**Home gym with guided barbell, two cables and a rack**

**Who and why**
- For people who train alone at home and already own Olympic discs. They want guided lifts, cable work and free-barbell work from one machine.

**What it must do**
- Guided barbell: at least 1.3 m of travel, with parking places no more than 150 mm apart. A tired user must be able to park both ends at once.
- Two cables: at least 1.7 m of hand travel each. The outlet adjusts from 350 mm or lower to 1,750 mm or higher, in steps of 100 mm or less. Changing its height must not lift the weight.
- Rests and safety catches for a free barbell, pull-up and dip handles, a leg hold, a swivelling holder for a barbell's end, and disc storage.

**Loads**
- User 120 kg, who may hang by one arm.
- Guided or free barbell 150 kg in all.
- Discs: 80 kg on each cable, 80 kg in storage.
- No permanent bend at 1.5 times these loads.

**Must fit**
- Olympic discs: bore 50.4 mm, up to 450 mm across on the guided bar.
- Olympic barbell: 1,310 mm between collars, 50 mm ends.
- Ceiling 2.5 m. The machine itself, without a free barbell, may be 2.1 m wide.

**Delivery**
- No packed piece longer than 2.4 m.
- Two adults put it up with hand tools.
- Mass without discs: 150 kg at most.

**Use**
- One hour a day for ten years, in a home or dry garage, with sweat and chalk.

**Business**
- 1,500 machines a year.
- Factory cost no more than €650, packed, without discs.

**Design reasoning**

**What the room and the loads decide**

I take 10 N per kilogram: 1,200 N for the user, 1,500 N for either barbell (750 N a side) and 800 N of discs on each cable. The free barbell's collars are 1,310 mm apart, so its rests must stay inside 655 mm from the middle. I put the towers' planes at 580 mm. The rests' lock knobs then end at 635 mm.

A guided bar as long as an Olympic one, about 2.2 m, would exceed the 2.1 m allowed. This machine gets its own bar, 1,860 mm over its end caps.

**Two towers that ship flat**

Welded side frames would be stiff, but each would be a panel over 2 m high and 1.3 m deep, too awkward for two people. I bolt the cage instead. Each tower has a base rail, three posts and a top frame. Two bowed members join the towers at the rear and a pull-up member joins them above, leaving the front open. The longest welded unit, the middle post, is about 2.1 m.

Most of the frame is 50 x 50 x 2 tube in S355. The middle post is 50 x 70 x 3, because its slots carry the guided bar.

**1.7 m of pull from a 1.8 m drop**

Between base rail and tie the carriage rods have 1,808 mm. If the weight moved as far as the hand, 1.7 m of travel would leave 108 mm for the carriage. So the rope goes round a pulley on the carriage, which rises half as far as the hand. Its stroke is 958 mm, giving 1,916 mm at the hand. The price is that the user feels only half the weight.

All 800 N may sit on the outer sleeve, centred 184 mm from the rods' plane: 147 Nm. With bushes 648 mm apart, that is 227 N of side force at each end. A carriage 200 mm tall, with bushes about 170 mm apart, would see some 865 N and drag badly. Hence the 678 mm tubes.

**Moving the outlet without moving the weight**

The outlet rides on a slider on the front post, held by a sprung pin in one of 22 holes at 80 mm. If the rope's far end were fixed to the frame, lowering the slider through its 1,680 mm would lift the carriage 840 mm. I anchor that end to the slider too: what one strand gains, the other loses. This takes nine pulleys a side and sends the rope down inside the middle post.

**Parking the guided bar**

The bar runs on two 25 mm rods. A hook at each side enters one of 13 slots at 120 mm in the middle post. The user lifts 15 mm and rolls the bar to free it.

A racked hook holds the bar 57 mm in front of the slotted wall and about 140 mm below the slot's edge, so it pulls the rod toward the post with 750 x 57 / 140 = 305 N. At the middle of a 1,825 mm rod that is about 139 Nm. A 25 x 2 tube would see 181 MPa and bend 19 mm. Solid C45 sees 91 MPa and bends 10 mm, so these rods are solid. The carriage rods each see less than half that side force, so they are tube.

With nothing in its way, an unhooked bar would fall to 388 mm, below the chest of a user lying on a bench. So each rod carries a stop: a steel collar with a rubber pad, held by a 10 mm pin through collar and rod. Thirteen holes at 60 mm let it stop the bar at 464 to 1,184 mm. The user parks the bar higher, then moves the stops from inside the cage, without tools. The holes run sideways, where the rod's bending hardly stresses it, so the racked bar causes only about 100 MPa beside them.

The 28 mm bar is worst loaded when carried at its middle: 750 N x 787 mm = 590 Nm, or 274 MPa. At 1.5 times the load that is 411 MPa, beyond S355, so the bar is 42CrMo4. It must be ordered quenched and tempered, which gives a yield of at least 750 MPa at this size.

To park both hooks together the bar must stay level, yet its loaded ends must be free to droop. Each slide therefore has a second bush at its outer end, set 0.5 mm low. A centred bar has 0.1 mm of room above it there and 1.1 mm below.

**Handles and rests on one post**

Rests, safety arms and dip handles each have a 20 mm peg and a folded saddle. The user pushes the peg into the front post and swings the saddle down round it, with no tools. The peg takes the weight and the saddle the tilt. Sprung pins lock the rests and arms. The dip handles' load already presses their saddles home.

The pull-up grips are 32 mm tube. One arm carrying 1,200 N, with the hand 50 mm from the tip, bends the root with 264 Nm and twists it with 342 Nm. With a 3 mm wall the combined stress is 218 MPa, or 327 at 1.5 times. A 2 mm wall would reach about 445 MPa and yield.

**What the cost aim and 1,500 a year allow**

Ball bushings would run more freely, but they need hardened rods, and there are twelve places to fill. I chose moulded acetal bushes on chromed rods for the cost aim; their wear at an hour a day has still to be worked out.

- **Frame tube** is sawn, drilled in jigs and bent. One 150 mm radius serves all the 50 mm tube; holes stay clear of bends.
- **Most brackets** are laser cut and folded from S235, with an inside radius of one thickness. This needs no dedicated tools.
- **Pulley brackets**, ten a machine, reach 15,000 a year and earn a progressive die. The flanges, end discs and collars of the six fixed sleeves are blanked.
- **Guide bushes and end caps** number 18,000 and 12,000 a year, enough for injection moulds. They need even walls and draft.
- **Round fittings** are turned, with chamfers and weldable steel where they are welded.

Most weldments are powder coated with threads masked, and plastics go in afterwards. Rods and sleeves are chromed against sweat and wear.

**Bought parts**

Pulleys with bearings, jacketed 5 mm rope, sprung pins, ball lock pins, snap hooks, eye bolts, tube plugs and M10 fasteners are standard. The rope is rated at 12 kN and carries 400 N plus half the carriage's weight.

**Putting it up**

1. Bolt the rear and middle posts to the base rails.
2. Stand each carriage in place, already threaded on its rods.
3. Set the guided bar's stops on their stubs, hang the bar in its slots and pass its rods down through slides and stops, with the pin holes facing sideways. The slides are closed tubes, so this must precede the top frames.
4. Fit the top frames and the stops' pins, then the front posts with their sliders.
5. Bolt on the cross members, then fit storage pegs, sleeves and pulleys. The base rails' pulleys go in from the side, low between the guided rods' stubs and the front posts, then down into their brackets, with 2 mm to spare. From above they would not pass, for the gap is 87 mm and they are 90 mm across.
6. Reeve the ropes and hang the attachments.

**Check against the brief**

- **Ceiling and width:** met, at 2,260 mm high and 1,860 mm wide.
- **Packed length:** met, about 2.1 m. **Assembly by two adults:** to be tested.
- **Mass:** missed. I estimate about 174 kg against 150. The solid rods alone weigh nearly 14 kg, and the 3 mm posts and grips add more. I kept the loads. Even without those rods it would be some 10 kg over, so I ask the buyer: may it weigh 174 kg plus what the strengthening called for below adds, or which function may go?
- **Guided travel and parking:** met, 1,476 mm and 120 mm steps. **Parking both ends at once:** to be tested, especially with uneven discs.
- **Hand travel:** met, 1,916 mm.
- **Outlet height:** met, about 297 to 1,977 mm in 80 mm steps, with the weight at rest. Attachments in the slider's way must come off first.
- **Disc and barbell fit:** sleeves are 49 mm and the barbell holders 53 mm inside, so both are met. A 450 mm disc on the guided bar passes the slider's knob by only 5 to 6 mm, to be tested with the bar bent under load. If they touch, the knob must be shorter.
- **Rests, catches, handles, leg hold, barbell-end holder and disc storage:** safety catches missed, for the safety arms cannot be trusted to catch a dropped barbell. All the others are fitted. The leg hold is a pair of foam rollers on the right safety arm. They must be slid off before a barbell is set on the arms, because its discs need that space.
- **Strength at 1.5 times load:** the guided bar passes by the sum above. The pull-up grips aren't shown to pass: 327 MPa against 355 rests on an assumed hand position and leaves out the root weld. That weld must be calculated, and a thicker wall or shorter grip must widen the margin. The whole cage, attachments and storage are to be calculated, then tested.
- **Ten years' use, sweat and chalk:** to be tested.
- **Cost:** not costed; parts, labour and packing must be priced before release. Acetal bushes, shared tube and few dedicated tools serve it.

Dangers that must be removed before the machine is sold:

- The guided bar's stops have yet to be tested with a dropped 150 kg bar. The pins are the strong part; the 2 mm stubs on which the rods stand may bend. I must calculate the blow and strengthen the stubs to bear it. The stops also protect only a user who has set them above chest height.
- The safety arms are for setting a barbell down; a full bar dropped 100 mm would probably open their saddles. Saddles, arms and front posts must all be made strong enough to hold a full bar dropped by a failing lifter, and tested so. The force of such a drop has to be worked out first, then the wall thicknesses and a saddle that cannot open. This adds mass and cost, and the model doesn't have it yet.

Weak spots still open:

- The guided bar and the carriages are 352 mm apart. With 450 mm discs on the bar, the outer carriage sleeves take discs of 250 mm at most, so 80 kg may not fit. Either bar and carriages move apart, or the buyer must agree that the bar is unloaded first.
- Screws through bare 2 mm tube can only be drawn snug, or the wall dishes. Locknuts and thread lock keep them from unscrewing. Whether the joints slip has to be worked out; if so, the tubes need spacers inside.
- The rope must be held aside while a rest or arm is swung on. Unless the buyer agrees to this, the lock pins must move.

design.py (build123d, millimetres) builds the pieces and their assembly, and ends with product, the parts list, where each made piece names the folder of its shop programs. Its other words: bodies: what moves as one, the first standing still; joins: how the copies of a body hold; joints: a tree, each at 0 in the pose drawn; stops: copies that meet at the end of a range; couples: gears, screws, belts and cables; cables: drawn only; order: each copy with the way it comes from, and how far; show: about six seconds of the product at work; carries: the load of its use; yearly: how many are made in a year; spec: the ratings, loads, sizes and flows of such a product. Part 1 of 3:

FILE: design.py
"""Plate-loaded home gym: Smith bar, two cable towers and a rack. The front is -y; the middle posts stand on y = 0."""
import math
from collections import defaultdict

from build123d import *


X, Y, Z = Vector(1, 0, 0), Vector(0, 1, 0), Vector(0, 0, 1)

# Stock
TUBE, CORNER, BEND_R = 50, 4, 150
HALF = TUBE / 2
WALL, HEAVY_WALL = 2, 3  # heavy: the slotted posts and the pull-up grips
THIN, PLATE, THICK = 3, 4, 5  # sheet, bent at an inside radius of one thickness
M8, M10, M12 = 8, 10, 12
CLEAR, CLEAR_M12, RIVET_HOLE, RIVET_HEAD = 11, 13, 13, 14.4
WASHER_T, WELD_FIT = 2, 0.4  # WELD_FIT: play of a round piece in the hole it is welded into
TAKE_UP = 0.4  # play of a spacer between two cheeks, until its screw draws them in
NUB_D, NUB_H, NUB_IN, BUSH_GRIP, SQUEEZE = 8, 0.8, 15, 0.08, 0.025  # what holds plastic bushes and rubber on tubes

# Towers
TOWER = 580  # from the middle to each tower's plane
REAR_Y, FRONT_Y, MID_DEPTH = 510, -310, 70
BASE_Z, TOP_Z, TIE_Z, SPLICE_Z, LOWER_Z = PLATE + HALF, 2130, 1887, 1720, 620
BASE_TOP, BEAM_UNDER = BASE_Z + HALF, TOP_Z - HALF
POST_Z = BASE_TOP + PLATE
BASE_REAR_Y, SPLAY_Y, SPLAY, SPLAY_L = 615, -420, 30, 213
FOOT_W, FOOT_L, FOOT_H, FOOT_HOLE, FOOT_LEAN = 60, 73, 60, 53, 30
PLATE_L, BOLT_PITCH, SPLICE_PITCH, ANGLE_L = 120, 90, 60, 130
SADDLE_L, SADDLE_PITCH, LIP, STRADDLE = 150, 110, 15, TUBE + 0.8
NUT_D, NUT_L, NUT_FLANGE = 16, 15, 25  # the saddle's weld nut
CLEVIS_H, CLEVIS_BOLT = 55, 28
BEAM_END_Y, BEAM_MITRE = -364, 45
PAD_W, PAD_T = 40, 12
TIE_END_Y = MID_DEPTH / 2 + PAD_T + PLATE
SLOT_W, SLOT_L, SLOT_ZS = 25, 55, [630 + 120 * k for k in range(13)]
PIN_HOLE, PIN_ZS = 11, [270 + 80 * k for k in range(22)]
PEG_D, PEG_HOLE, PEG_L, PEG_ZS = 20, 21, 65, [330 + 100 * k for k in range(14)]
SPARE_AXLE_Z = 140
STUB_Z, STUB_L = 255, 160

# Cross members
CROSS_Y, CROSS_ANGLE = 706, 60
CROSS_END_X, CROSS_FACE_Y, CORNER_LEG = TOWER + 5, REAR_Y + HALF + PLATE, 63  # the mitre lies on the flat of its bracket
UPPER_HOOK_XS, UPPER_PEG_X, LOWER_PEG_X, LOWER_TOP_X, STORED_Y = (-360, 0, 360), 250, 55, 222, 614
CHIN_Y, CHIN_Z, CHIN_ANGLE = -183, 2205, 20
CHIN_END = TOWER - HALF - THIN
GRIP_D, GRIP_R, GRIP_X, GRIP_REACH, GRIP_RUN, GRIP_DROP, GRIP_TIP = 32, 100, 200, 220, 188, 30, 162
GRIP_BORE, GRIP_ROOT = GRIP_D - 2 * HEAVY_WALL, TUBE + 5  # through both walls of the beam
U_BOLT_W, U_BOLT_LEG, U_BOLT_DROP, U_BOLT_THREAD = 80, 78, 12, 77  # a nut under the beam on each leg
HOOK_R, HOOK_THREAD, HOOK_OUT, HOOK_W, HOOK_DROP, HOOK_TIP = 18, 75, 32, 46, 62, 35

# Pulleys: axles as (y, z)
CABLE_D, SHEAVE_D, BIG_SHEAVE_D, SHEAVE_W, GROOVE = 5, 90, 114, 22, 10
CABLE_R = SHEAVE_D / 2 - GROOVE + CABLE_D / 2
CHEEK_R, BIG_CHEEK_R, CHEEK_GAP, BRACKET_H, BRACKET_W = 48, 60, 26, 57, 40
CHEEK_OUT = CHEEK_GAP / 2 + THIN
BEARING_D, BEARING_W, SPACER_D, SPACER_BORE, SHEAVE_HUB_L = 26, 8, 15, 10.2, CHEEK_GAP - TAKE_UP  # a gym pulley's 6000 bearing and its spacers
CABLE_HOLE = 25
CARRIAGE_Y = 260
AXLES = {"outlet": (-443, 1855), "front top": (-368, TOP_Z + HALF + BRACKET_H), "rear top": (CARRIAGE_Y, TOP_Z + HALF + BRACKET_H),
         "carriage": (CARRIAGE_Y, 856), "beam": (CARRIAGE_Y - 2 * CABLE_R, BEAM_UNDER - BRACKET_H), "post head": (56, 2035),
         "post foot": (-53, POST_Z + BRACKET_H), "base": (-216, BASE_TOP + BRACKET_H), "big outlet": (-455, 1752)}
HEAD_WINDOW, FOOT_WINDOW = (AXLES["post head"][1], 104), (124, 116)  # middle and length; the rope drops between them inside the post
KEEPER_T, KEEPER_W = 2, 22

# Rods, carriages and sleeves
ROD_D, ROD_HOLE, PLUG_HEAD, PLUG_L = 25, 25.5, 8, 28
ROD_FOOT_Z = PLATE + WALL + 4  # a carriage rod hangs from its screw, clear of the rail's floor
ROD_YS = (CARRIAGE_Y - 64, CARRIAGE_Y + 64)
GUIDE_D, BUSH_FLANGE, BUSH_L, BUFFER_D, BUFFER_H = 50, 4, 30, 60, 24
CARRIAGE_Z, CARRIAGE_L, BRIDGE, BRIDGE_ZS = BASE_TOP + BUFFER_H + BUSH_FLANGE, 678, 40, (130, 711)
BOSS_D, BOSS_H, STEM_L, STEM_THREAD = 25, 18, 76, 70  # the stem passes through bridge and peg: 34 in and 14 out, twice that of rope
BAR_D, BAR_HOLE = 28, 28.5  # the Smith bar; also the pegs inside the sleeves
SLEEVE_D, SLEEVE_L, SHORT_SLEEVE_L = 49, 275, 135  # for Olympic discs, bore 50.4
SLEEVE_X, FLANGE_D, COLLAR_D, RING_D, RING_T = 40, 62, 50, 80, 10
DISC_DEPTH, DOME_SPIGOT, TAP_DEPTH = 22, 16, 24
PEG_END, SHORT_PEG_END = SLEEVE_L - DISC_DEPTH - PLATE, SHORT_SLEEVE_L - DISC_DEPTH - PLATE
STORE_Y, STORE_Z = 544, 306
CARRIAGE_PEG_L, STORE_PEG_L = 2 * SLEEVE_X + PEG_END + SHORT_PEG_END, STORE_Y + PEG_END - (REAR_Y - HALF + WALL)
HOLDER_D, HOLDER_L, HOLDER_X, HOLDER_Z, HOLDER_FOOT = 57, 160, 97, 122, 20  # bore 53 for an Olympic bar's end

# Smith bar
SMITH_Y, BAR_Y, BAR_HALF = -155, -92, 879
STOP_D, STOP_H, STOP_SPIGOT_D, STOP_SPIGOT_H = 45, 52, 33, 10  # the adjustable stops that catch the bar
STOP_PIN_D, STOP_HOLE, STOP_PIN_L, STOP_ZS = 10, 10.5, 53, [40 + 60 * k for k in range(13)]  # above the stub; the lowest hole clears the rod's tapped end
BAR_SLEEVE_X, PULL_NECK = 75, 7
BAR_SLEEVE_L = BAR_HALF - TOWER - BAR_SLEEVE_X + SLEEVE_L - PEG_END
SLEEVE_PLAY, LINER_D, LINER_BORE, BAR_FLANGE_BORE, END_WASHER_T = 1, 44.5, 28.5, 32, 1.5  # the sleeves revolve on the bar
SLIDE_L, WEB_H, WEB_R, JOURNAL_D, JOURNAL_SPIGOT, JOURNAL_L = 208, 150, 33, 50, 40, BAR_SLEEVE_X - HALF - SLEEVE_PLAY
JOURNAL_BORE, JOURNAL_BUSH_D, JOURNAL_BUSH_L, JOURNAL_FLANGE = 34, 34 + BUSH_GRIP, 18, 2
LAND_D, LAND_L, FLARE_D = 28.3, 8, 30  # the journal bush's short land
# A second bush in each journal's outer end lies low: the loaded bar's ends may droop, but neither may rise, so the bar stays level
LEVEL_D, LEVEL_BORE, LEVEL_L, LEVEL_DROP = 38, 29.2, 12, 0.5
CATCH_T, CATCH_NECK, CATCH_APEX, CATCH_R, HUB_D, HUB_BORE, HUB_IN, HUB_OUT = 10, 112, 146.5, 20, 45, 28.2, 28, 22
CATCH_TOP = 153
CATCH_WALL = -BAR_Y - MID_DEPTH / 2  # from the bar to the slotted wall
CATCH_NOSE, CATCH_RAMP, THROAT_R = 20, 55, 3.5  # inside the post
DOG_X, DOG_D, DOG_L, DOG_HOLE, DOG_DEPTH, SET_SCREW_L = 17, 5.5, 4, 5.6, 3, 12  # ISO 4028 M8 points sit in the bar, and time the hooks
UNHOOK = 15  # the lift that frees the hooks
BAR_Z = STUB_Z + HALF + STOP_H + BUFFER_H + BUSH_FLANGE + SLIDE_L / 2  # on its lowered stops, with the hooks in the lowest slots

# Outlets and pull bar
SLIDER, SLIDER_L, SLIDER_Z, LINER_FLANGE, LINER_L = 60, 180, PIN_ZS[-3], 3, 30
BARREL_D, BARREL_L, BARREL_THREAD, PULL_PIN_D, PULL_TRAVEL, PULL_HEX, KNOB_D = 25, 32, 16, 10, 12, 8, 48
SIGHT_D, SIGHT_DROP = 25, 35
HANDLE_RISE, HANDLE_OUT, HANDLE_DROP, HANDLE_R = 26, 67, 154, 55
FORK_H, FORK_W, SWIVEL_Y, PIVOT_D, PIVOT_BORE, PIVOT_BUSH_D, PIVOT_BUSH_BORE = 83, 34, -380, 25, 18, 16, 11
PIVOT_L, PIVOT_BUSH_L, PIVOT_PLAY = FORK_H - 2 * PLATE - 3, FORK_H - 2 * PLATE - TAKE_UP, 0.1
ANCHOR_D, ANCHOR_L, ANCHOR_Y = 20, 40, AXLES["base"][0] - CABLE_R
BALL_D, BALL_DROOP, CABLE_EYE, CABLE_EYE_R = 40, 15, 62, 10
PULL_D, PULL_HALF, FOAM_D, FOAM_BORE, FOAM_GAP, FOAM_END = 30, 553, 38, 28, 30, 1
SNAP_WIRE, SNAP_SMALL, SNAP_BIG, SNAP_INSIDE, GATE = 6, 7.5, 12, 48, (10, 33)
EYE_R, EYE_WIRE, EYE_COLLAR, EYE_BASE, EYE_THREAD = 14, 8, 20, 6, 13  # DIN 580 M8
EYE_BUSH_D, EYE_BUSH_L, EYE_FLANGE, EYE_PLAY, CROSS_PIN_IN = PULL_D - 2 * WALL + BUSH_GRIP, 49, 3, 0.3, 40  # pinned under the foam
SWIVEL_D, SWIVEL_L, SWIVEL_AF, SWIVEL_HEAD, SWIVEL_TAP = 14, 34, 22, 5, 16  # the pin's hexagon seats the eye's whole collar and takes a spanner
EYE_SEAT, EYE_BORE = 27, SWIVEL_D + 0.2
CLIP_Z = EYE_FLANGE + EYE_SEAT + 2 * EYE_PLAY  # from the pin's head to its circlip

# The eyes' circlip, DIN 471 14 x 1, and cross pin, ISO 8752
CLIP_T = 1  # ring thickness
CLIP_LUG = 3.5  # height of the lugs, across the ring
CLIP_B = 2.1  # ring's width opposite the gap
CLIP_HOLE = 1.7  # plier holes
CLIP_WIDE = 3.4  # width of a lug, along the ring
CLIP_GROOVE = 13.4  # groove diameter
CLIP_SLOT = 1.1  # groove width
CLIP_GAP = 3.3  # gap between the lugs, fitted
CLIP_ROOM = 21.5  # clear diameter, to fit it
SPRING_PIN_D = 4  # nominal diameter: that of the drilled hole
SPRING_PIN_L = 30  # length
SPRING_PIN_WALL = 0.8  # wall thickness
SPRING_PIN_CHAMFER = 0.75  # length of the tapered ends
SPRING_PIN_SLOT = 0.48  # slot width, fitted

# Attachments: heights count from their peg
CUP_Z, ARM_Z, DIP_Z = PEG_ZS[10], PEG_ZS[7], PEG_ZS[3]
SADDLE_TOP, WRAP, WRAP_Y, LOCK_X, LOCK_DROP = 25, (-90, -30), HALF + 1.2, 31, 70
CUP_DROP, SHELF_DROP, SHELF_L, SHELF_W, SHELF_LIP = 117, 91, 68, 46, 32
ARM_SADDLE_DROP, ARM_DROP, ARM_L, ARM_HOLES, ARM_STOP_H = 153, 62, 262, (132, 182, 232), 70
ARM_Y = FRONT_Y - HALF - THICK
CUP_GUSSET, ARM_GUSSET, DIP_GUSSET = (45, 20), (160, 50), (150, 60)
DIP_SADDLE_DROP, DIP_WRAP, DIP_DROP, DIP_W, DIP_L, DIP_MITRE = 130, (-170, -30), 70, 30, 264, 20
DIP_X = HALF + 0.3 + PLATE
DIP_D, DIP_GRIP_XS, DIP_STRAIGHT, DIP_SPLAY, DIP_TIP = 38, (173, 262), 70, 15, 164
ROLLER_D, ROLLER_BORE, ROLLER_L, ROLLER_ROD_L, ROLLER_ROD_STUB, ROD_COLLAR_D = 120, 18, 200, 494, 32, 45

# Landmine
MINE_Y, MINE_Z, MINE_AXLE_L, MINE_SPACER_D, MINE_SPACER_L, END_PLAY = 19, 107, 240, 30, 32, 0.3
MINE_HUB_D, MINE_HUB_BORE, MINE_HUB_L = 33, 21, 110
YOKE_H, YOKE_REACH, SOCKET_L, SMALL_D, SMALL_BORE, SMALL_L, KNOB_IN = 86, 51, 218, 33, 26, 105, 22
KNOB_BOSS_D, KNOB_BOSS_L, KNOB_STUD = 16, 9, 16
MINE_PIVOT_L = YOKE_H - 2 * THICK - 1
MINE_TILT, MINE_SWING, LOCK_PIN_D, BAIL_WIRE, BAIL_R = 3, 4, 6, 2.5, 23
MINE_X = TOWER - HALF - MINE_SPACER_L - END_PLAY - MINE_HUB_L / 2
MINE_PIN_XS = (MINE_X - (MINE_HUB_L + LOCK_PIN_D) / 2 - END_PLAY, TOWER + HALF + LOCK_PIN_D / 2 + END_PLAY)
MINE_AXLE_X = (sum(MINE_PIN_XS) - MINE_AXLE_L) / 2


def tan(degrees):
    return math.tan(math.radians(degrees))


# Corner points of the bent pieces; mitred ends are bent longer
SPLAY_WAY = (-Y).rotate(Axis.Z, SPLAY)
SPLAY_END = Vector(0, SPLAY_Y) + SPLAY_WAY * SPLAY_L
BASE_PATH = [Vector(0, BASE_REAR_Y + 16), Vector(0, SPLAY_Y), SPLAY_END + SPLAY_WAY * 16]
BEAM_PATH = [Vector(0, REAR_Y, SPLICE_Z - TOP_Z), Vector(0, REAR_Y), Vector(0, BEAM_END_Y - HALF - 2)]
CROSS_WAY = X.rotate(Axis.Z, -CROSS_ANGLE)
CROSS_KNEE = Vector(CROSS_END_X - (CROSS_Y - CROSS_FACE_Y) / tan(CROSS_ANGLE), 0)
CROSS_TIP = Vector(CROSS_END_X, CROSS_FACE_Y - CROSS_Y) + CROSS_WAY * 16
CHIN_KNEE = Vector(CHIN_END - (CHIN_Z - TOP_Z) / tan(CHIN_ANGLE), 0)
CHIN_TIP = Vector(CHIN_END, 0, TOP_Z - CHIN_Z) + X.rotate(Axis.Y, CHIN_ANGLE) * 11
GRIP_KNEE = Vector(GRIP_RUN, -GRIP_REACH)
GRIP_PATH = [Vector(0, GRIP_ROOT), Vector(0, -GRIP_REACH), GRIP_KNEE, GRIP_KNEE + X.rotate(Axis.Y, GRIP_DROP) * GRIP_TIP]
HANDLE_PATH = [Vector(), Vector(-HANDLE_OUT, 0), Vector(-HANDLE_OUT, 0, -HANDLE_DROP)]
DIP_PATH = [Vector(), Z * DIP_STRAIGHT, Z * DIP_STRAIGHT + Z.rotate(Axis.Y, DIP_SPLAY) * DIP_TIP]
U_BOLT_PATH = [Vector(s * U_BOLT_W / 2, 0, z) for s, z in ((-1, U_BOLT_LEG), (-1, -U_BOLT_W / 2), (1, -U_BOLT_W / 2), (1, U_BOLT_LEG))]
HOOK_PATH = [Vector(0, y, z) for y, z in ((HOOK_THREAD - 9, 0), (-HOOK_OUT, 0), (-HOOK_OUT, -HOOK_DROP), (-HOOK_OUT - HOOK_W, -HOOK_DROP), (-HOOK_OUT - HOOK_W - 6, HOOK_TIP - HOOK_DROP))]


def flipped(points):
    return [Vector(-p.X, p.Y, p.Z) for p in points]


CROSS_PATH = flipped([CROSS_TIP, CROSS_KNEE]) + [CROSS_KNEE, CROSS_TIP]
CHIN_PATH = flipped([CHIN_TIP, CHIN_KNEE]) + [CHIN_KNEE, CHIN_TIP]
STORED_X = CROSS_END_X - (STORED_Y - CROSS_FACE_Y) / tan(CROSS_ANGLE)


# ---- Sections and features

def box_section(w=TUBE, h=TUBE, wall=WALL):
    with BuildSketch() as section:
        RectangleRounded(w, h, CORNER)
        RectangleRounded(w - 2 * wall, h - 2 * wall, CORNER - wall, mode=Mode.SUBTRACT)
    return section.sketch


def round_section(d, bore=0):
    with BuildSketch() as section:
        Circle(d / 2)
        if bore:
            Circle(bore / 2, mode=Mode.SUBTRACT)
    return section.sketch


def straight(section, length, start=0):
    """A length of stock along z."""
    with BuildPart() as stock:
        extrude(section.moved(Pos(0, 0, start)), length, dir=Z)
    return stock.part


def bent(section, corners, radius):
    """Stock bent round the corner points."""
    heading = corners[1] - corners[0]
    with BuildPart() as stock:
        with BuildLine() as path:
            FilletPolyline(*corners, radius=radius)
        sweep(Plane(corners[0], heading.cross(corners[2] - corners[1]), heading) * section, path.wire())
    return stock.part


def folded(plane, corners, t, width):
    """Sheet whose middle follows the corner points."""
    with BuildPart() as sheet:
        with BuildSketch(plane):
            with BuildLine():
                FilletPolyline(*corners, radius=1.5 * t)
            trace(line_width=t)
        extrude(amount=width / 2, both=True)
    return sheet.part


def turned(*profile):
    """A profile of (radius, z) revolved about z; a third number rounds that corner."""
    with BuildPart() as piece:
        with BuildSketch(Plane.XZ) as section:
            Polygon(*[corner[:2] for corner in profile], align=None)
            for r, z, radius in (corner for corner in profile if len(corner) == 3):
                fillet(section.vertices().sort_by_distance((r, z))[0], radius)
        revolve(axis=Axis.Z)
    return piece.part


def drill(d, way, *points, length=100):
    """Holes in the piece being built, each centred on its point."""
    with Locations(*[Plane(p, z_dir=way) for p in points]):
        Cylinder(d / 2, length, mode=Mode.SUBTRACT)


def rivet_holes(way, *points):
    with Locations(*[Plane(p, z_dir=way) for p in points]):
        CounterSinkHole(RIVET_HOLE / 2, RIVET_HEAD / 2, 2 * WALL, 90)


def cut_off(point, way):
    split(bisect_by=Plane(point, z_dir=way), keep=Keep.BOTTOM)


def round_off(piece, way, end, radius):
    """Rounds the sheet's corners that lie furthest toward end; way is the direction of its thickness."""
    edges = piece.edges().filter_by(Axis(Vector(), way)).filter_by(lambda e: e.length < THICK + 1)
    fillet(edges.group_by(Axis(Vector(), end))[-1], radius)


def about(middle, pitch):
    return middle - pitch / 2, middle + pitch / 2


def bolt_plate(pitch, w=TUBE, t=PLATE, d=CLEAR):
    with BuildPart() as plate:
        with BuildSketch():
            RectangleRounded(PLATE_L, w, 5)
            with GridLocations(pitch, 0, 2, 1):
                Circle(d / 2, mode=Mode.SUBTRACT)
        extrude(amount=t)
    return plate.part


def flat_plate(w, h, t):
    with BuildPart() as plate:
        with BuildSketch():
            RectangleRounded(w, h, CORNER)
        extrude(amount=t)
    return plate.part


def u_bracket(span, reach, width, t, bolt, hole):
    """Its back lies on z = 0; span is outside, along x."""
    x = (span - t) / 2
    with BuildPart() as bracket:
        add(folded(Plane.XZ, [(-x, reach), (-x, t / 2), (x, t / 2), (x, reach)], t, width))
        round_off(bracket, X, Z, 8)
        drill(hole, X, (0, 0, bolt))
    return bracket.part


def angle(length, across, down, t):
    """Lies over a tube's edge: the tube's axis is y, the legs cover its top and its +x side."""
    with BuildPart() as bracket:
        add(folded(Plane.XZ, [(HALF - across, HALF + t / 2), (HALF + t / 2, HALF + t / 2), (HALF + t / 2, HALF - down)], t, length))
        round_off(bracket, X, -Z, 5)
    return bracket.part


# ---- Towers

def make_base_rail_right():
    with BuildPart() as rail:
        add(bent(box_section(), BASE_PATH, BEND_R))
        for end, way in ((Vector(0, BASE_REAR_Y), Y), (SPLAY_END, SPLAY_WAY)):
            cut_off(end, way + Z * tan(FOOT_LEAN))
        drill(CLEAR, X, *[(0, y, 0) for post in (REAR_Y, 0) for y in about(post, BOLT_PITCH)])
        drill(ROD_HOLE, Z, *[(0, y, HALF) for y in (*ROD_YS, CARRIAGE_Y)], length=10)
    return rail.part


def make_base_rail_left():
    return make_base_rail_right().mirror(Plane.YZ)


def make_foot():
    """The origin is on the floor under the middle of the rail's mitre."""
    heel = (BASE_Z - PLATE / 2) * tan(FOOT_LEAN) + PLATE / 2 / math.cos(math.radians(FOOT_LEAN))
    with BuildPart() as foot:
        add(folded(Plane.XZ, [(heel - FOOT_H * tan(FOOT_LEAN), FOOT_H + PLATE / 2), (heel, PLATE / 2), (FOOT_L, PLATE / 2)], PLATE, FOOT_W))
        round_off(foot, Z, X, 24)
        round_off(foot, X + Z * tan(FOOT_LEAN), Z, 5)
        drill(M12, Z, (FOOT_HOLE, 0, 0))
    return foot.part


def make_clevis():
    return u_bracket(STRADDLE + 2 * THIN, CLEVIS_H, TUBE, THIN, CLEVIS_BOLT, CLEAR)

def make_angle_foot():
    with BuildPart() as foot:
        add(angle(ANGLE_L, TUBE, TUBE - 2, PLATE))
        drill(CLEAR, X, *[(0, y, 0) for y in about(0, BOLT_PITCH)])
    return foot.part


def make_backing_plate():
    return bolt_plate(BOLT_PITCH, TUBE - 2)


def make_splice_plate():
    return bolt_plate(SPLICE_PITCH)


def make_rear_post():
    """Like the other posts, it has its origin on the floor."""
    with BuildPart() as post:
        extrude(box_section().moved(Pos(0, 0, POST_Z)), SPLICE_Z - POST_Z)
        drill(CLEAR, X, *[(0, 0, z) for z in (*about(LOWER_Z, SPLICE_PITCH), SPLICE_Z - SPLICE_PITCH / 2)])
        drill(CLEAR, Y, *[(0, 0, z) for z in (*about(LOWER_Z, BOLT_PITCH), STORE_Z)])
        drill(BAR_HOLE, Y, (0, HALF, STORE_Z), length=10)
        rivet_holes(Y, (0, HALF, SPLICE_Z - BOLT_PITCH / 2))
        rivet_holes(X, *[(HALF, 0, z) for z in about(HOLDER_Z, BOLT_PITCH)])
    return post.part

def make_middle_post():
    with BuildPart() as post:
        extrude(box_section(TUBE, MID_DEPTH, HEAVY_WALL).moved(Pos(0, 0, POST_Z)), BEAM_UNDER - THIN - POST_Z)
        for y, slots in ((-MID_DEPTH / 2, [FOOT_WINDOW, *[(z, SLOT_L) for z in SLOT_ZS]]), (MID_DEPTH / 2, [HEAD_WINDOW])):
            with BuildSketch(Plane.XZ.offset(-y)):
                for z, length in slots:
                    with Locations((0, z)):
                        SlotOverall(length, SLOT_W, rotation=90)
            extrude(amount=2 * HEAVY_WALL, both=True, mode=Mode.SUBTRACT)
        drill(PEG_HOLE, X, (0, MINE_Y, MINE_Z))
    return post.part


def make_post_saddle():
    x = (STRADDLE + THIN) / 2
    with BuildPart() as saddle:
        add(folded(Plane.XZ, [(-x, LIP), (-x, THIN / 2), (x, THIN / 2), (x, LIP)], THIN, SADDLE_L))
        drill(CLEAR, Z, (0, SADDLE_PITCH / 2, 0))
        drill(NUT_D + WELD_FIT, Z, (0, -SADDLE_PITCH / 2, 0))
    return saddle.part


def make_saddle_nut():  # the screw draws its flange against the saddle's underside
    bore, r, flange = M10 / 2, NUT_D / 2, NUT_FLANGE / 2
    return turned((bore, -THIN), (flange, -THIN), (flange, 0), (r, 0), (r, NUT_L - 1), (r - 1, NUT_L), (bore, NUT_L))


def make_stub():
    with BuildPart() as stub:
        extrude(box_section(), STUB_L)
        drill(CLEAR, Y, (0, 0, -SMITH_Y - MID_DEPTH / 2))
    return stub.part


def make_tie_pad():
    return bolt_plate(BOLT_PITCH, PAD_W, PAD_T, M10)


def make_front_post():
    end = 2 * THIN  # clear of the clevis's bends
    with BuildPart() as post:
        extrude(box_section().moved(Pos(0, 0, BASE_TOP + end)), BEAM_UNDER - BASE_TOP - 2 * end)
        drill(CLEAR, X, (0, 0, BASE_TOP + CLEVIS_BOLT), (0, 0, BEAM_UNDER - CLEVIS_BOLT))
        drill(PEG_HOLE, X, (0, 0, SPARE_AXLE_Z))
        drill(PEG_HOLE, Y, *[(0, 0, z) for z in PEG_ZS])
        drill(PIN_HOLE, X, *[(HALF, 0, z) for z in PIN_ZS], length=10)
    return post.part


def make_top_beam():
    with BuildPart() as beam:
        add(bent(box_section(), BEAM_PATH, BEND_R))
        cut_off((0, BEAM_END_Y, 0), (-Y).rotate(Axis.X, BEAM_MITRE))
        drill(CLEAR, Z, *[(0, y, 0) for y in (*about(0, SADDLE_PITCH), SMITH_Y)])
        drill(CABLE_HOLE, Z, (0, CARRIAGE_Y + CABLE_R, 0))
        drill(PEG_HOLE, Z, (0, -SADDLE_PITCH / 2, -HALF), length=10)  # room for the saddle's nut
        drill(CLEAR, X, *[(0, y, 0) for y in about(CHIN_Y, BOLT_PITCH)], (0, REAR_Y, SPLICE_Z + SPLICE_PITCH / 2 - TOP_Z))
        rivet_holes(Y, (0, REAR_Y + HALF, SPLICE_Z + BOLT_PITCH / 2 - TOP_Z))
    return beam.part


def make_beam_cap():
    return flat_plate(TUBE, 68, WALL)


def make_tie():
    with BuildPart() as tie:
        extrude(box_section(), REAR_Y - HALF - TIE_END_Y)
        drill(CLEAR, Y, *[(0, 0, y - TIE_END_Y) for y in ROD_YS])
        drill(CABLE_HOLE, Y, *[(0, 0, y - TIE_END_Y) for y in about(CARRIAGE_Y, 2 * CABLE_R)])
    return tie.part


def make_flange_plate():
    return bolt_plate(BOLT_PITCH)


# ---- Cross members

def cross_member(hook_xs, peg_x, top_hole):
    with BuildPart() as cross:
        add(bent(box_section(), CROSS_PATH, BEND_R))
        cut_off((0, CROSS_FACE_Y - CROSS_Y, 0), -Y)
        drill(CLEAR, Y, *[(x, 0, 0) for x in hook_xs])
        drill(PEG_HOLE, Y, (-peg_x, 0, 0), (peg_x, 0, 0))
        drill(PEG_HOLE, Z, top_hole, *flipped([top_hole]))
    return cross.part


def make_upper_cross():
    return cross_member(UPPER_HOOK_XS, UPPER_PEG_X, Vector(STORED_X, STORED_Y - CROSS_Y))


def make_lower_cross():
    return cross_member([0], LOWER_PEG_X, Vector(LOWER_TOP_X, 0))


def make_corner_bracket():
    with BuildPart() as bracket:
        add(angle(PLATE_L, CORNER_LEG, TUBE, PLATE))
        drill(CLEAR, X, *[(0, y, 0) for y in about(0, SPLICE_PITCH)])
        drill(CLEAR, Z, *[(0, y, 0) for y in about(0, BOLT_PITCH)])
    return bracket.part


def make_chin_beam():
    with BuildPart() as beam:
        add(bent(box_section(), CHIN_PATH, BEND_R))
        for way in (X, -X):
            cut_off(way * CHIN_END, way)
        drill(CLEAR, Z, *[(x, 0, 0) for x in about(0, U_BOLT_W)])
        drill(GRIP_D + WELD_FIT, Y, (-GRIP_X, 0, 0), (GRIP_X, 0, 0))
    return beam.part


def make_chin_saddle():
    with BuildPart() as saddle:
        add(angle(PLATE_L, LIP - THIN, TUBE + THIN, THIN))  # no lower lip, so that it drops into place
        drill(CLEAR, X, *[(0, y, 0) for y in about(0, BOLT_PITCH)])
    return saddle.part


def make_chin_grip_right():
    return bent(round_section(GRIP_D, GRIP_BORE), GRIP_PATH, GRIP_R)


def make_chin_grip_left():
    return make_chin_grip_right().mirror(Plane.YZ)


def make_u_bolt():
    with BuildPart() as bolt:
        with BuildLine() as path:
            bow = ThreePointArc((-U_BOLT_W / 2, 0, 0), (0, 0, -U_BOLT_W / 2), (U_BOLT_W / 2, 0, 0))
            for end in (bow @ 0, bow @ 1):
                Line(end, end + Z * U_BOLT_LEG)
        sweep(round_section(M10).moved(Pos(U_BOLT_PATH[0])), path.wire())
    return bolt.part


def make_hook():
    return bent(round_section(M10), HOOK_PATH, HOOK_R)


# ---- Pulleys

def window_pattern(outer, count=4):
    """Windows round an axle, the first toward +y."""
    with BuildSketch() as pattern:
        with PolarLocations((outer + 18) / 2, count, 90, 90 * count):
            Trapezoid(0.8 * outer, outer - 18, 72, rotation=90)
        fillet(pattern.vertices(), THIN + 0.5)
        Circle(CLEAR / 2)
    return pattern.sketch


def teardrop():
    with BuildSketch() as outline:
        Circle(CHEEK_R)
        with Locations((0, 2.5 * THIN - BRACKET_H)):
            Rectangle(BRACKET_W, THIN, align=(Align.CENTER, Align.MIN))
            make_hull()
            Rectangle(BRACKET_W, 2.5 * THIN, align=(Align.CENTER, Align.MAX))
    return outline.sketch


def make_pulley_bracket():
    """The origin is on the axle."""
    x, low = CHEEK_OUT - THIN / 2, THIN / 2 - BRACKET_H
    with BuildPart() as bracket:
        add(folded(Plane.XZ, [(-x, CHEEK_R), (-x, low), (x, low), (x, CHEEK_R)], THIN, 2 * CHEEK_R))
        with BuildSketch(Plane.YZ):
            add(teardrop())
            add(window_pattern(35), mode=Mode.SUBTRACT)
        extrude(amount=CHEEK_OUT, both=True, mode=Mode.INTERSECT)
    return bracket.part


def post_cheek(outline, station):
    """Its straight edge, toward +x, is welded to the middle post."""
    with BuildPart() as cheek:
        with BuildSketch():
            add(outline)
            split(bisect_by=Plane.YZ.offset(abs(AXLES[station][0]) - MID_DEPTH / 2), keep=Keep.BOTTOM)
            add(window_pattern(35, 3), mode=Mode.SUBTRACT)
        extrude(amount=THIN / 2, both=True)
    return cheek.part


def make_head_cheek():
    return post_cheek(round_section(2 * CHEEK_R), "post head")


def make_foot_cheek():
    return post_cheek(teardrop(), "post foot")


def make_swivel_cheek():
    """The origin is on the small sheave's axle; the straight back is toward +x."""
    big = Vector(AXLES["big outlet"]) - Vector(AXLES["outlet"])
    with BuildPart() as cheek:
        with BuildSketch() as outline:
            Circle(CHEEK_R)
            with Locations(big):
                Circle(BIG_CHEEK_R)
            Rectangle(CHEEK_R, -big.Y, align=(Align.MIN, Align.MAX))
            fillet(outline.vertices().filter_by(lambda v: v.X < 0 and big.Y < v.Y < -1), 8)
            add(window_pattern(35), mode=Mode.SUBTRACT)
            with Locations(big):
                add(window_pattern(41), mode=Mode.SUBTRACT)
        extrude(amount=THIN / 2, both=True)
    return cheek.part


def make_swivel_back():
    return flat_plate(CHEEK_GAP, PIVOT_L, PLATE)


def make_keeper():
    """Clamped on the axle; its lip bridges the groove."""
    top, t = CHEEK_R + 1.5 * KEEPER_T, KEEPER_T
    with BuildPart() as keeper:
        add(folded(Plane.XZ, [(-KEEPER_W / 2, t / 2), (top, t / 2), (top, -CHEEK_OUT - CHEEK_GAP / 2)], t, KEEPER_W))
        round_off(keeper, Z, -X, 8)
        drill(CLEAR, Z, (0, 0, 0))
    return keeper.part


# ---- Rods, carriages and sleeves

def pipe(d, length, wall=WALL):
    return straight(round_section(d, d - 2 * wall), length)


def make_carriage_rod():
    return pipe(ROD_D, TIE_Z - HALF - PLUG_HEAD - ROD_FOOT_Z)


def make_smith_rod():  # solid, for the racked hooks pull it toward the post
    with BuildPart() as rod:
        add(tapped_bar(BEAM_UNDER - STUB_Z - HALF, ROD_D))
        drill(STOP_HOLE, X, *[(0, 0, z) for z in STOP_ZS])
    return rod.part


def make_rod_plug():
    r, spigot = ROD_D / 2, (ROD_D - WELD_FIT) / 2 - WALL
    return turned((M10 / 2, 0), (r, 0), (r, -PLUG_HEAD), (spigot, -PLUG_HEAD), (spigot, 1 - PLUG_L), (spigot - 1, -PLUG_L), (M10 / 2, -PLUG_L))


def nub(x):
    """Snaps into a hole in a tube's wall, whose inside lies at x; its ramp leads the way in."""
    r = NUB_D / 2 - 0.2
    with BuildPart() as barb:
        Cylinder(r, 2 * NUB_H)
        cut_off((-r, 0, -0.2), Z - X * 0.2)
    return Plane((x, 0, -NUB_IN), x_dir=Z, z_dir=X * x) * barb.part


def make_guide_bush():
    r, seat, bore, draft = GUIDE_D / 2, GUIDE_D / 2 - WALL, ROD_D / 2 + 0.3, 0.35
    with BuildPart() as bush:
        add(turned((bore + draft, BUSH_FLANGE), (bore + 2.3, BUSH_FLANGE), (bore + 2.3 + draft, 3 - BUSH_L, 1), (seat - 2.7 - draft, 3 - BUSH_L, 1), (seat - 2.7, BUSH_FLANGE),
                   (r - 0.1, BUSH_FLANGE), (r, 0), (seat, 0), (seat, -3), (seat - draft, 2 - BUSH_L), (seat - 1, -BUSH_L), (bore, -BUSH_L)))
        add(nub(seat))
    return bush.part


def rubber_ring(d, bore, h, edge):
    with BuildPart() as ring:
        extrude(round_section(d, bore), h)
        fillet(ring.edges().filter_by(GeomType.CIRCLE), edge)
    return ring.part


def make_buffer():
    return rubber_ring(BUFFER_D, ROD_D * (1 - SQUEEZE), BUFFER_H, 1.5)


def guide_tube(length):
    with BuildPart() as tube:
        add(pipe(GUIDE_D, length))
        drill(NUB_D, X, *[(GUIDE_D / 2, 0, z) for z in (NUB_IN, length - NUB_IN)], length=10)
    return tube.part


def make_carriage_tube():
    return guide_tube(CARRIAGE_L)


def coped(section, length, d, *centres):
    """A tube along z whose ends are notched for pipes that stand along y."""
    with BuildPart() as tube:
        extrude(section, length)
        drill(d, Y, *[(0, 0, z) for z in centres])
    return tube.part


COPE = math.sqrt(GUIDE_D ** 2 - BRIDGE ** 2) / 2 + 1  # from a carriage tube's axis to the bridge's end
BRIDGE_L = ROD_YS[1] - ROD_YS[0] - 2 * COPE


def make_low_bridge():
    return coped(box_section(BRIDGE, BRIDGE), BRIDGE_L, GUIDE_D, -COPE, BRIDGE_L + COPE)


def make_top_bridge():
    with BuildPart() as bridge:
        add(make_low_bridge())
        drill(BAR_D + WELD_FIT, X, (0, 0, BRIDGE_L / 2))
        drill(CLEAR_M12, Y, (0, 0, BRIDGE_L / 2))
    return bridge.part


def boss(d, bore, length):
    r = d / 2
    return turned((bore / 2, 0), (r, 0), (r, length - 1), (r - 1, length), (bore / 2, length))


def make_stem_boss():
    return boss(BOSS_D, M12, BOSS_H)


def make_stem():
    return boss(M12, 0, STEM_L)


def tapped_bar(length, d=BAR_D):
    """Bright bar with M10 in both ends."""
    with BuildPart() as bar:
        extrude(round_section(d), length)
        drill(M10, Z, (0, 0, 0), (0, 0, length), length=2 * TAP_DEPTH)
        drill(M10 - 1.5, Z, (0, 0, 0), (0, 0, length), length=2 * (TAP_DEPTH + 5))
    return bar.part


def make_carriage_peg():
    with BuildPart() as peg:
        add(tapped_bar(CARRIAGE_PEG_L))
        drill(CLEAR_M12, Y, (0, 0, SLEEVE_X + SHORT_PEG_END))  # for the stem
    return peg.part


def make_storage_peg():
    return tapped_bar(STORE_PEG_L)


def make_peg_collar():
    return straight(round_section(COLLAR_D, BAR_D + WELD_FIT), PLATE)


def make_sleeve():
    return straight(round_section(SLEEVE_D, SLEEVE_D - 2 * WALL), SLEEVE_L - PLATE, PLATE)


def make_short_sleeve():
    return straight(round_section(SLEEVE_D, SLEEVE_D - 2 * WALL), SHORT_SLEEVE_L - PLATE, PLATE)


def make_sleeve_flange():
    return straight(round_section(FLANGE_D, BAR_HOLE), PLATE)


def make_sleeve_disc():
    return straight(round_section(SLEEVE_D - 2 * WALL - WELD_FIT, CLEAR), PLATE)


def make_sleeve_ring():
    return rubber_ring(RING_D, SLEEVE_D * (1 - SQUEEZE), RING_T, 2.5)


def make_dome():
    r, seat = SLEEVE_D / 2, (SLEEVE_D / 2 - WALL) * (1 + SQUEEZE)
    inside = seat - 2
    ribs = [p for z in (-3, -9) for p in ((seat, z), (seat + 0.5, z - 0.5), (seat, z - 3.5))]
    with BuildPart() as dome:
        with BuildSketch(Plane.XZ):
            with BuildLine():
                CenterArc((0, 0), r, 0, 90)
                CenterArc((0, 0), inside, 0, 90)
                Line((0, inside), (0, r))
                Polyline((r, 0), (seat, 0), *ribs, (seat - 0.9, -DOME_SPIGOT), (inside + 0.2, -DOME_SPIGOT), (inside, 0))
            make_face()
        revolve(axis=Axis.Z)
    return dome.part


def make_holder_tube():
    return pipe(HOLDER_D, HOLDER_L)


HOLDER_ARM_L = HOLDER_X - HALF - PLATE - math.sqrt(HOLDER_D ** 2 - BRIDGE ** 2) / 2 - 1


def make_holder_arm():
    return coped(box_section(BRIDGE, BRIDGE), HOLDER_ARM_L, HOLDER_D, HOLDER_X - HALF - PLATE)


# ---- Smith bar

def make_smith_bar():
    with BuildPart() as bar:
        add(tapped_bar(2 * BAR_HALF))
        drill(DOG_HOLE, X, *[(BAR_D / 2, 0, z) for z in about(BAR_HALF, 2 * (TOWER - DOG_X))], length=2 * DOG_DEPTH)
    return bar.part


def make_bar_sleeve():
    return straight(round_section(SLEEVE_D, SLEEVE_D - 2 * WALL), BAR_SLEEVE_L - PLATE, PLATE)


def make_bar_flange():
    return straight(round_section(FLANGE_D, BAR_FLANGE_BORE), PLATE)


def make_sleeve_liner():  # a floating bush between the sleeve's flange and the bar's end washer
    return straight(round_section(LINER_D, LINER_BORE), BAR_HALF - TOWER - BAR_SLEEVE_X - PLATE - SLEEVE_PLAY, PLATE)


def make_slide_tube():
    return guide_tube(SLIDE_L)


def make_slide_web():
    """The origin is on the bar; the slide tube lies toward +x."""
    with BuildPart() as web:
        with BuildSketch():
            Circle(WEB_R)
            with Locations((BAR_Y - SMITH_Y - 14, 0)):
                Rectangle(28, WEB_H)
            make_hull()
            Circle(JOURNAL_SPIGOT / 2 + 0.2, mode=Mode.SUBTRACT)
        extrude(amount=THICK / 2, both=True)
    return web.part


def make_journal():  # bored for a plain bush at each end
    """Its +x points down."""
    r, spigot, bore = JOURNAL_D / 2, JOURNAL_SPIGOT / 2, JOURNAL_BORE / 2
    with BuildPart() as journal:
        add(turned((bore, 0), (spigot, 0), (spigot, THICK), (r, THICK), (r, JOURNAL_L), (bore, JOURNAL_L)))
        drill(LEVEL_D, Z, (LEVEL_DROP, 0, JOURNAL_L), length=2 * LEVEL_L)
    return journal.part


def make_journal_bush():
    r, flange, end = JOURNAL_BUSH_D / 2, JOURNAL_SPIGOT / 2, -JOURNAL_BUSH_L
    return turned((LAND_D / 2, JOURNAL_FLANGE), (flange, JOURNAL_FLANGE), (flange, 0), (r, 0), (r, end + 1), (r - 0.5, end), (FLARE_D / 2, end), (LAND_D / 2, JOURNAL_FLANGE - LAND_L))


def make_level_bush():
    return boss(LEVEL_D + BUSH_GRIP, LEVEL_BORE, LEVEL_L)

def make_stop_collar():
    """Slides on the Smith rod; its spigot holds the pad."""
    bore, r, spigot, top = (ROD_D + 1) / 2, STOP_D / 2, STOP_SPIGOT_D / 2, STOP_H + STOP_SPIGOT_H
    with BuildPart() as collar:
        add(turned((bore, 0), (r, 0), (r, STOP_H), (spigot, STOP_H), (spigot, top), (bore, top)))
        drill(STOP_HOLE, X, (0, 0, STOP_ZS[0]))
    return collar.part


def make_stop_pad():
    return rubber_ring(BUFFER_D, STOP_SPIGOT_D * (1 - SQUEEZE), BUFFER_H, 1.5)


def make_catch():
    """The origin is on the bar; the post's slotted wall lies toward +x. Under load the ramp draws the hook home into its throat."""
    wall, nose = CATCH_WALL, CATCH_WALL + CATCH_NOSE
    neck = (wall - 4, CATCH_NECK)  # meets the post before the nose reaches the rope
    throat, point = (wall - 1, CATCH_APEX), (nose, CATCH_APEX - (CATCH_NOSE + 1) * tan(CATCH_RAMP))
    with BuildPart() as catch:
        with BuildSketch() as outline:
            Polygon((17, 0), neck, throat, point, (nose, CATCH_TOP), (wall - 17, CATCH_TOP), (-17, 0), align=None)
            fillet(outline.vertices().group_by(Axis.Y)[-1], CATCH_R)
            for corner, radius in ((neck, 60), (throat, THROAT_R), (point, 1.5)):
                fillet(outline.vertices().sort_by_distance(corner)[0], radius)
            Circle(HUB_D / 2, mode=Mode.SUBTRACT)
        extrude(amount=CATCH_T / 2, both=True)
    return catch.part


def make_catch_hub():
    with BuildPart() as hub:
        add(straight(round_section(HUB_D, HUB_BORE), HUB_IN + HUB_OUT, -HUB_IN))
        drill(M8, X, (HUB_D / 2, 0, -DOG_X), length=HUB_D / 2)
    return hub.part

# ---- Outlets and pull bar

def make_slider():
    with BuildPart() as slider:
        extrude(box_section(SLIDER, SLIDER), SLIDER_L / 2, both=True)
        drill(NUB_D, X, *[(0, 0, z) for z in about(0, SLIDER_L - 2 * NUB_IN)])
        drill(BARREL_D + WELD_FIT, X, (SLIDER / 2, 0, 0), length=10)
        drill(SIGHT_D, X, (SLIDER / 2, 0, -SIGHT_DROP), length=10)
    return slider.part


def make_liner():
    seat = SLIDER - 2 * WALL - 0.4
    with BuildPart() as liner:
        with BuildSketch():
            RectangleRounded(SLIDER, SLIDER, CORNER)
        extrude(amount=LINER_FLANGE, taper=1)
        with BuildSketch():
            RectangleRounded(seat, seat, CORNER - 1)
        extrude(amount=-LINER_L, taper=0.55)
        add([nub(x) for x in about(0, seat)])
        with BuildSketch(Plane.XY.offset(LINER_FLANGE)):
            RectangleRounded(TUBE + 1.4, TUBE + 1.4, CORNER)
        extrude(amount=-LINER_L - LINER_FLANGE, taper=0.55, mode=Mode.SUBTRACT)
    return liner.part


def make_barrel():
    return boss(BARREL_D, BARREL_THREAD, BARREL_L)


def make_handle():
    return bent(round_section(GRIP_D, GRIP_BORE), HANDLE_PATH, HANDLE_R)


def make_fork():
    pivot = FRONT_Y - SLIDER / 2 - SWIVEL_Y
    return u_bracket(FORK_H, pivot + 13, FORK_W, PLATE, pivot, CLEAR)


def make_anchor():
    return boss(ANCHOR_D, M10, ANCHOR_L)


def make_anchor_lug():
    with BuildPart() as lug:
        Box(ANCHOR_Y - ANCHOR_D / 2 - FRONT_Y - SLIDER / 2, ANCHOR_L, THICK, align=(Align.MIN, Align.CENTER, Align.CENTER))
    return lug.part


def make_pivot_tube():
    return straight(round_section(PIVOT_D, PIVOT_BORE), PIVOT_L, -PIVOT_L / 2)


def make_pivot_bush():
    return straight(round_section(PIVOT_BUSH_D - PIVOT_PLAY, PIVOT_BUSH_BORE), PIVOT_BUSH_L, -PIVOT_BUSH_L / 2)


def make_pull_bar():
    with BuildPart() as bar:
        extrude(round_section(PULL_D, PULL_D - 2 * WALL), PULL_HALF, both=True)
        drill(SPRING_PIN_D, X, *[(0, 0, z) for z in about(0, 2 * (PULL_HALF - CROSS_PIN_IN))])
    return bar.part


def make_eye_bush():
    """The eye's swivel pin turns in it; the tube's end lies at z = 0."""
    r, bore, room, end = EYE_BUSH_D / 2, EYE_BORE / 2, CLIP_ROOM / 2, -EYE_BUSH_L
    with BuildPart() as bush:
        add(turned((bore, EYE_FLANGE), (PULL_D / 2, EYE_FLANGE), (PULL_D / 2, 0), (r, 0), (r, end + 1), (r - 1, end), (room, end), (room, -EYE_SEAT), (bore, -EYE_SEAT)))
        drill(SPRING_PIN_D, X, (0, 0, -CROSS_PIN_IN))
    return bush.part


def make_swivel_pin():
    """Its head stands on z = 0."""
    r, groove, end = SWIVEL_D / 2, CLIP_GROOVE / 2, -SWIVEL_L
    with BuildPart() as pin:
        with BuildSketch():
            RegularPolygon(SWIVEL_AF / 2, 6, major_radius=False)
        extrude(amount=SWIVEL_HEAD)
        add(turned((0, 0), (r, 0), (r, -CLIP_Z), (groove, -CLIP_Z), (groove, -CLIP_Z - CLIP_SLOT), (r, -CLIP_Z - CLIP_SLOT), (r, end + 0.5), (r - 0.5, end), (0, end)))
        drill(M8, Z, (0, 0, SWIVEL_HEAD), length=2 * SWIVEL_TAP)
        drill(M8 - 1.2, Z, (0, 0, SWIVEL_HEAD), length=2 * (SWIVEL_TAP + 4))
    return pin.part


def make_foam_grip():
    return straight(round_section(FOAM_D, FOAM_BORE), PULL_HALF - FOAM_END - FOAM_GAP / 2, FOAM_GAP / 2)


# ---- Attachments, for the right post: the origin is where the peg crosses the post's axis

def saddle(t, side, drop, wrap, tail):
    """A front plate with the peg's hole, and a band that wraps the post's inner and rear faces."""
    x, front, rear = -side - t / 2, -HALF - t / 2, WRAP_Y + t / 2
    edge = t - side
    with BuildPart() as piece:
        with BuildSketch(Plane.XZ.offset(HALF)) as plate:
            Polygon((edge, -drop), (HALF, -drop), (HALF, SADDLE_TOP), (edge, SADDLE_TOP), align=None)
            fillet(plate.vertices().group_by(Axis.Y)[-1], 6)
            Circle((PEG_D + WELD_FIT) / 2, mode=Mode.SUBTRACT)
        extrude(amount=t)
        low, high = max(wrap[0], -drop), wrap[1]
        add(folded(Plane.XY.offset((low + high) / 2), [(0, front), (x, front), (x, 0)], t, high - low))
        add(folded(Plane.XY.offset(sum(wrap) / 2), [(x, front + 1.5 * t), (x, rear), (tail, rear)], t, high - wrap[0]))
    return piece.part


def locked_saddle(drop):
    with BuildPart() as piece:
        add(saddle(THICK, HALF + 1, drop, WRAP, LOCK_X + 20))
        round_off(piece, Y, X, 18)
        drill(BARREL_D + WELD_FIT, Y, (LOCK_X, HALF, -LOCK_DROP), length=20)
    return piece.part


def make_cup_saddle_right():
    return locked_saddle(CUP_DROP)


def make_cup_saddle_left():
    return make_cup_saddle_right().mirror(Plane.YZ)


def make_arm_saddle_right():
    return locked_saddle(ARM_SADDLE_DROP)


def make_arm_saddle_left():
    return make_arm_saddle_right().mirror(Plane.YZ)


def make_dip_saddle_right():
    return saddle(PLATE, DIP_X - PLATE, DIP_SADDLE_DROP, DIP_WRAP, HALF - 5)


def make_dip_saddle_left():
    return make_dip_saddle_right().mirror(Plane.YZ)


def make_peg():
    return boss(PEG_D, 0, PEG_L)


def make_shelf():
    with BuildPart() as shelf:
        add(folded(Plane.XZ, [(0, -THICK / 2), (SHELF_L, -THICK / 2), (SHELF_L + SHELF_LIP * tan(15), SHELF_LIP - THICK / 2)], THICK, SHELF_W))
        round_off(shelf, X.rotate(Axis.Y, 15), Z, 6)
    return shelf.part


def make_arm():
    with BuildPart() as arm:
        extrude(box_section(), ARM_L)
        drill(PEG_HOLE, X, *[(0, 0, z) for z in ARM_HOLES])
    return arm.part


def make_arm_stop():
    return flat_plate(TUBE, ARM_STOP_H, THICK)


def gusset(length, height):
    with BuildPart() as plate:
        with BuildSketch():
            Polygon((0, 0), (0, -height), (8, -height), (length, -8), (length, 0), align=None)
        extrude(amount=PLATE / 2, both=True)
    return plate.part


def make_cup_gusset():
    return gusset(*CUP_GUSSET)


def make_arm_gusset():
    return gusset(*ARM_GUSSET)


def make_dip_gusset():
    return gusset(*DIP_GUSSET)


def make_dip_arm():
    with BuildPart() as arm:
        extrude(box_section(TUBE, DIP_W), DIP_L + HALF)
        cut_off(Z * DIP_L, Z.rotate(Axis.Y, -DIP_MITRE))
    return arm.part


def make_dip_cap():
    return flat_plate(53, DIP_W, WALL)


def make_dip_grip():
    return bent(round_section(DIP_D, DIP_D - 2 * WALL), DIP_PATH, BEND_R)


def make_roller_rod():
    return straight(round_section(PEG_D, PEG_D - 2 * WALL), ROLLER_ROD_L, ROLLER_ROD_STUB - ROLLER_ROD_L)


def make_rod_collar():
    return straight(round_section(ROD_COLLAR_D, PEG_D + WELD_FIT), THIN)


def make_roller():
    with BuildPart() as roller:
        extrude(round_section(ROLLER_D, ROLLER_BORE), ROLLER_L)
        fillet(roller.edges().filter_by(GeomType.CIRCLE).group_by(SortBy.RADIUS)[-1], 10)
    return roller.part


# ---- Landmine

def make_mine_axle():
    with BuildPart() as axle:
        extrude(round_section(PEG_D), MINE_AXLE_L)
        drill(LOCK_PIN_D + 0.5, X, *[(0, 0, x - MINE_AXLE_X) for x in MINE_PIN_XS])
    return axle.part


def make_mine_spacer():
    return boss(MINE_SPACER_D, PEG_HOLE, MINE_SPACER_L)


def make_mine_hub():
    return straight(round_section(MINE_HUB_D, MINE_HUB_BORE), MINE_HUB_L, -MINE_HUB_L / 2)


def make_yoke():
    pivot = YOKE_REACH - MINE_HUB_D / 2
    return u_bracket(YOKE_H, pivot + 20, TUBE, THICK, pivot, CLEAR_M12)


def make_mine_pivot():
    return straight(round_section(PIVOT_D, CLEAR_M12), MINE_PIVOT_L, -MINE_PIVOT_L / 2)


def make_mine_socket():
    return coped(round_section(HOLDER_D, HOLDER_D - 2 * WALL), SOCKET_L, PIVOT_D, 0)


def make_small_socket():
    with BuildPart() as socket:  # for a standard 25 mm bar
        extrude(round_section(SMALL_D, SMALL_BORE), SMALL_L)
        drill(KNOB_BOSS_D + WELD_FIT, Y, (0, SMALL_D / 2, SMALL_L - KNOB_IN), length=SMALL_D / 2)
    return socket.part


def make_knob_boss():
    return boss(KNOB_BOSS_D, M8, KNOB_BOSS_L)


# ---- Bought parts

def make_screw(length, d=M10):
    head = 16 if d == M10 else 18
    with BuildPart() as screw:
        add(turned((0, -length), (d / 2 - 0.6, -length), (d / 2, 0.6 - length), (d / 2, 0), (head / 2, 0), (head / 2, d - 1), (head / 2 - 1, d), (0, d)))
        with BuildSketch(Plane.XY.offset(d)):
            RegularPolygon(d / 2 - 1, 6, major_radius=False)
        extrude(amount=-0.55 * d, mode=Mode.SUBTRACT)
    return screw.part


def make_nut(d=M10, locking=True):
    flats, h, collar = {M10: (16, 8.4, 3), M12: (18, 10.8, 3.6)}[d]
    with BuildPart() as nut:
        with BuildSketch():
            RegularPolygon(flats / 2, 6, major_radius=False)
        extrude(amount=h)
        if locking:
            with Locations((0, 0, h + collar / 2)):
                Cone(0.47 * flats, 0.4 * flats, collar)
        drill(d, Z, (0, 0, 0))
    return nut.part


def make_hex_bolt():
    with BuildPart() as bolt:
        with BuildSketch():
            RegularPolygon(8, 6, major_radius=False)
        extrude(amount=6.4)
        extrude(round_section(M10), -25)
    return bolt.part


def make_sheave(d):
    """A gym pulley's wheel, with its bearing's outer ring."""
    r, w, bore, seat, floor, hub, web = d / 2, SHEAVE_W / 2, SPACER_D / 2 + 0.05, BEARING_D / 2, d / 2 - GROOVE, 6.5, 1.6
    side = [(bore, BEARING_W / 2), (seat, BEARING_W / 2), (seat, hub), (seat + 3, hub), (seat + 3.3, web), (floor - 3, web),
            (floor - 1, 4.5), (r - 1.5, w), (r, w), (r, w - 2), (floor + 1.5, 2.6)]
    with BuildPart() as wheel:
        with BuildSketch(Plane.XZ) as section:
            with BuildLine():
                Polyline(*[(x, -z) for x, z in side[::-1]], *side)
                ThreePointArc(side[-1], (floor, 0), (side[-1][0], -side[-1][1]))
            make_face()
            fillet(section.vertices().filter_by_position(Axis.Y, -2, 2), 1)
        revolve(axis=Axis.Z)
    return wheel.part
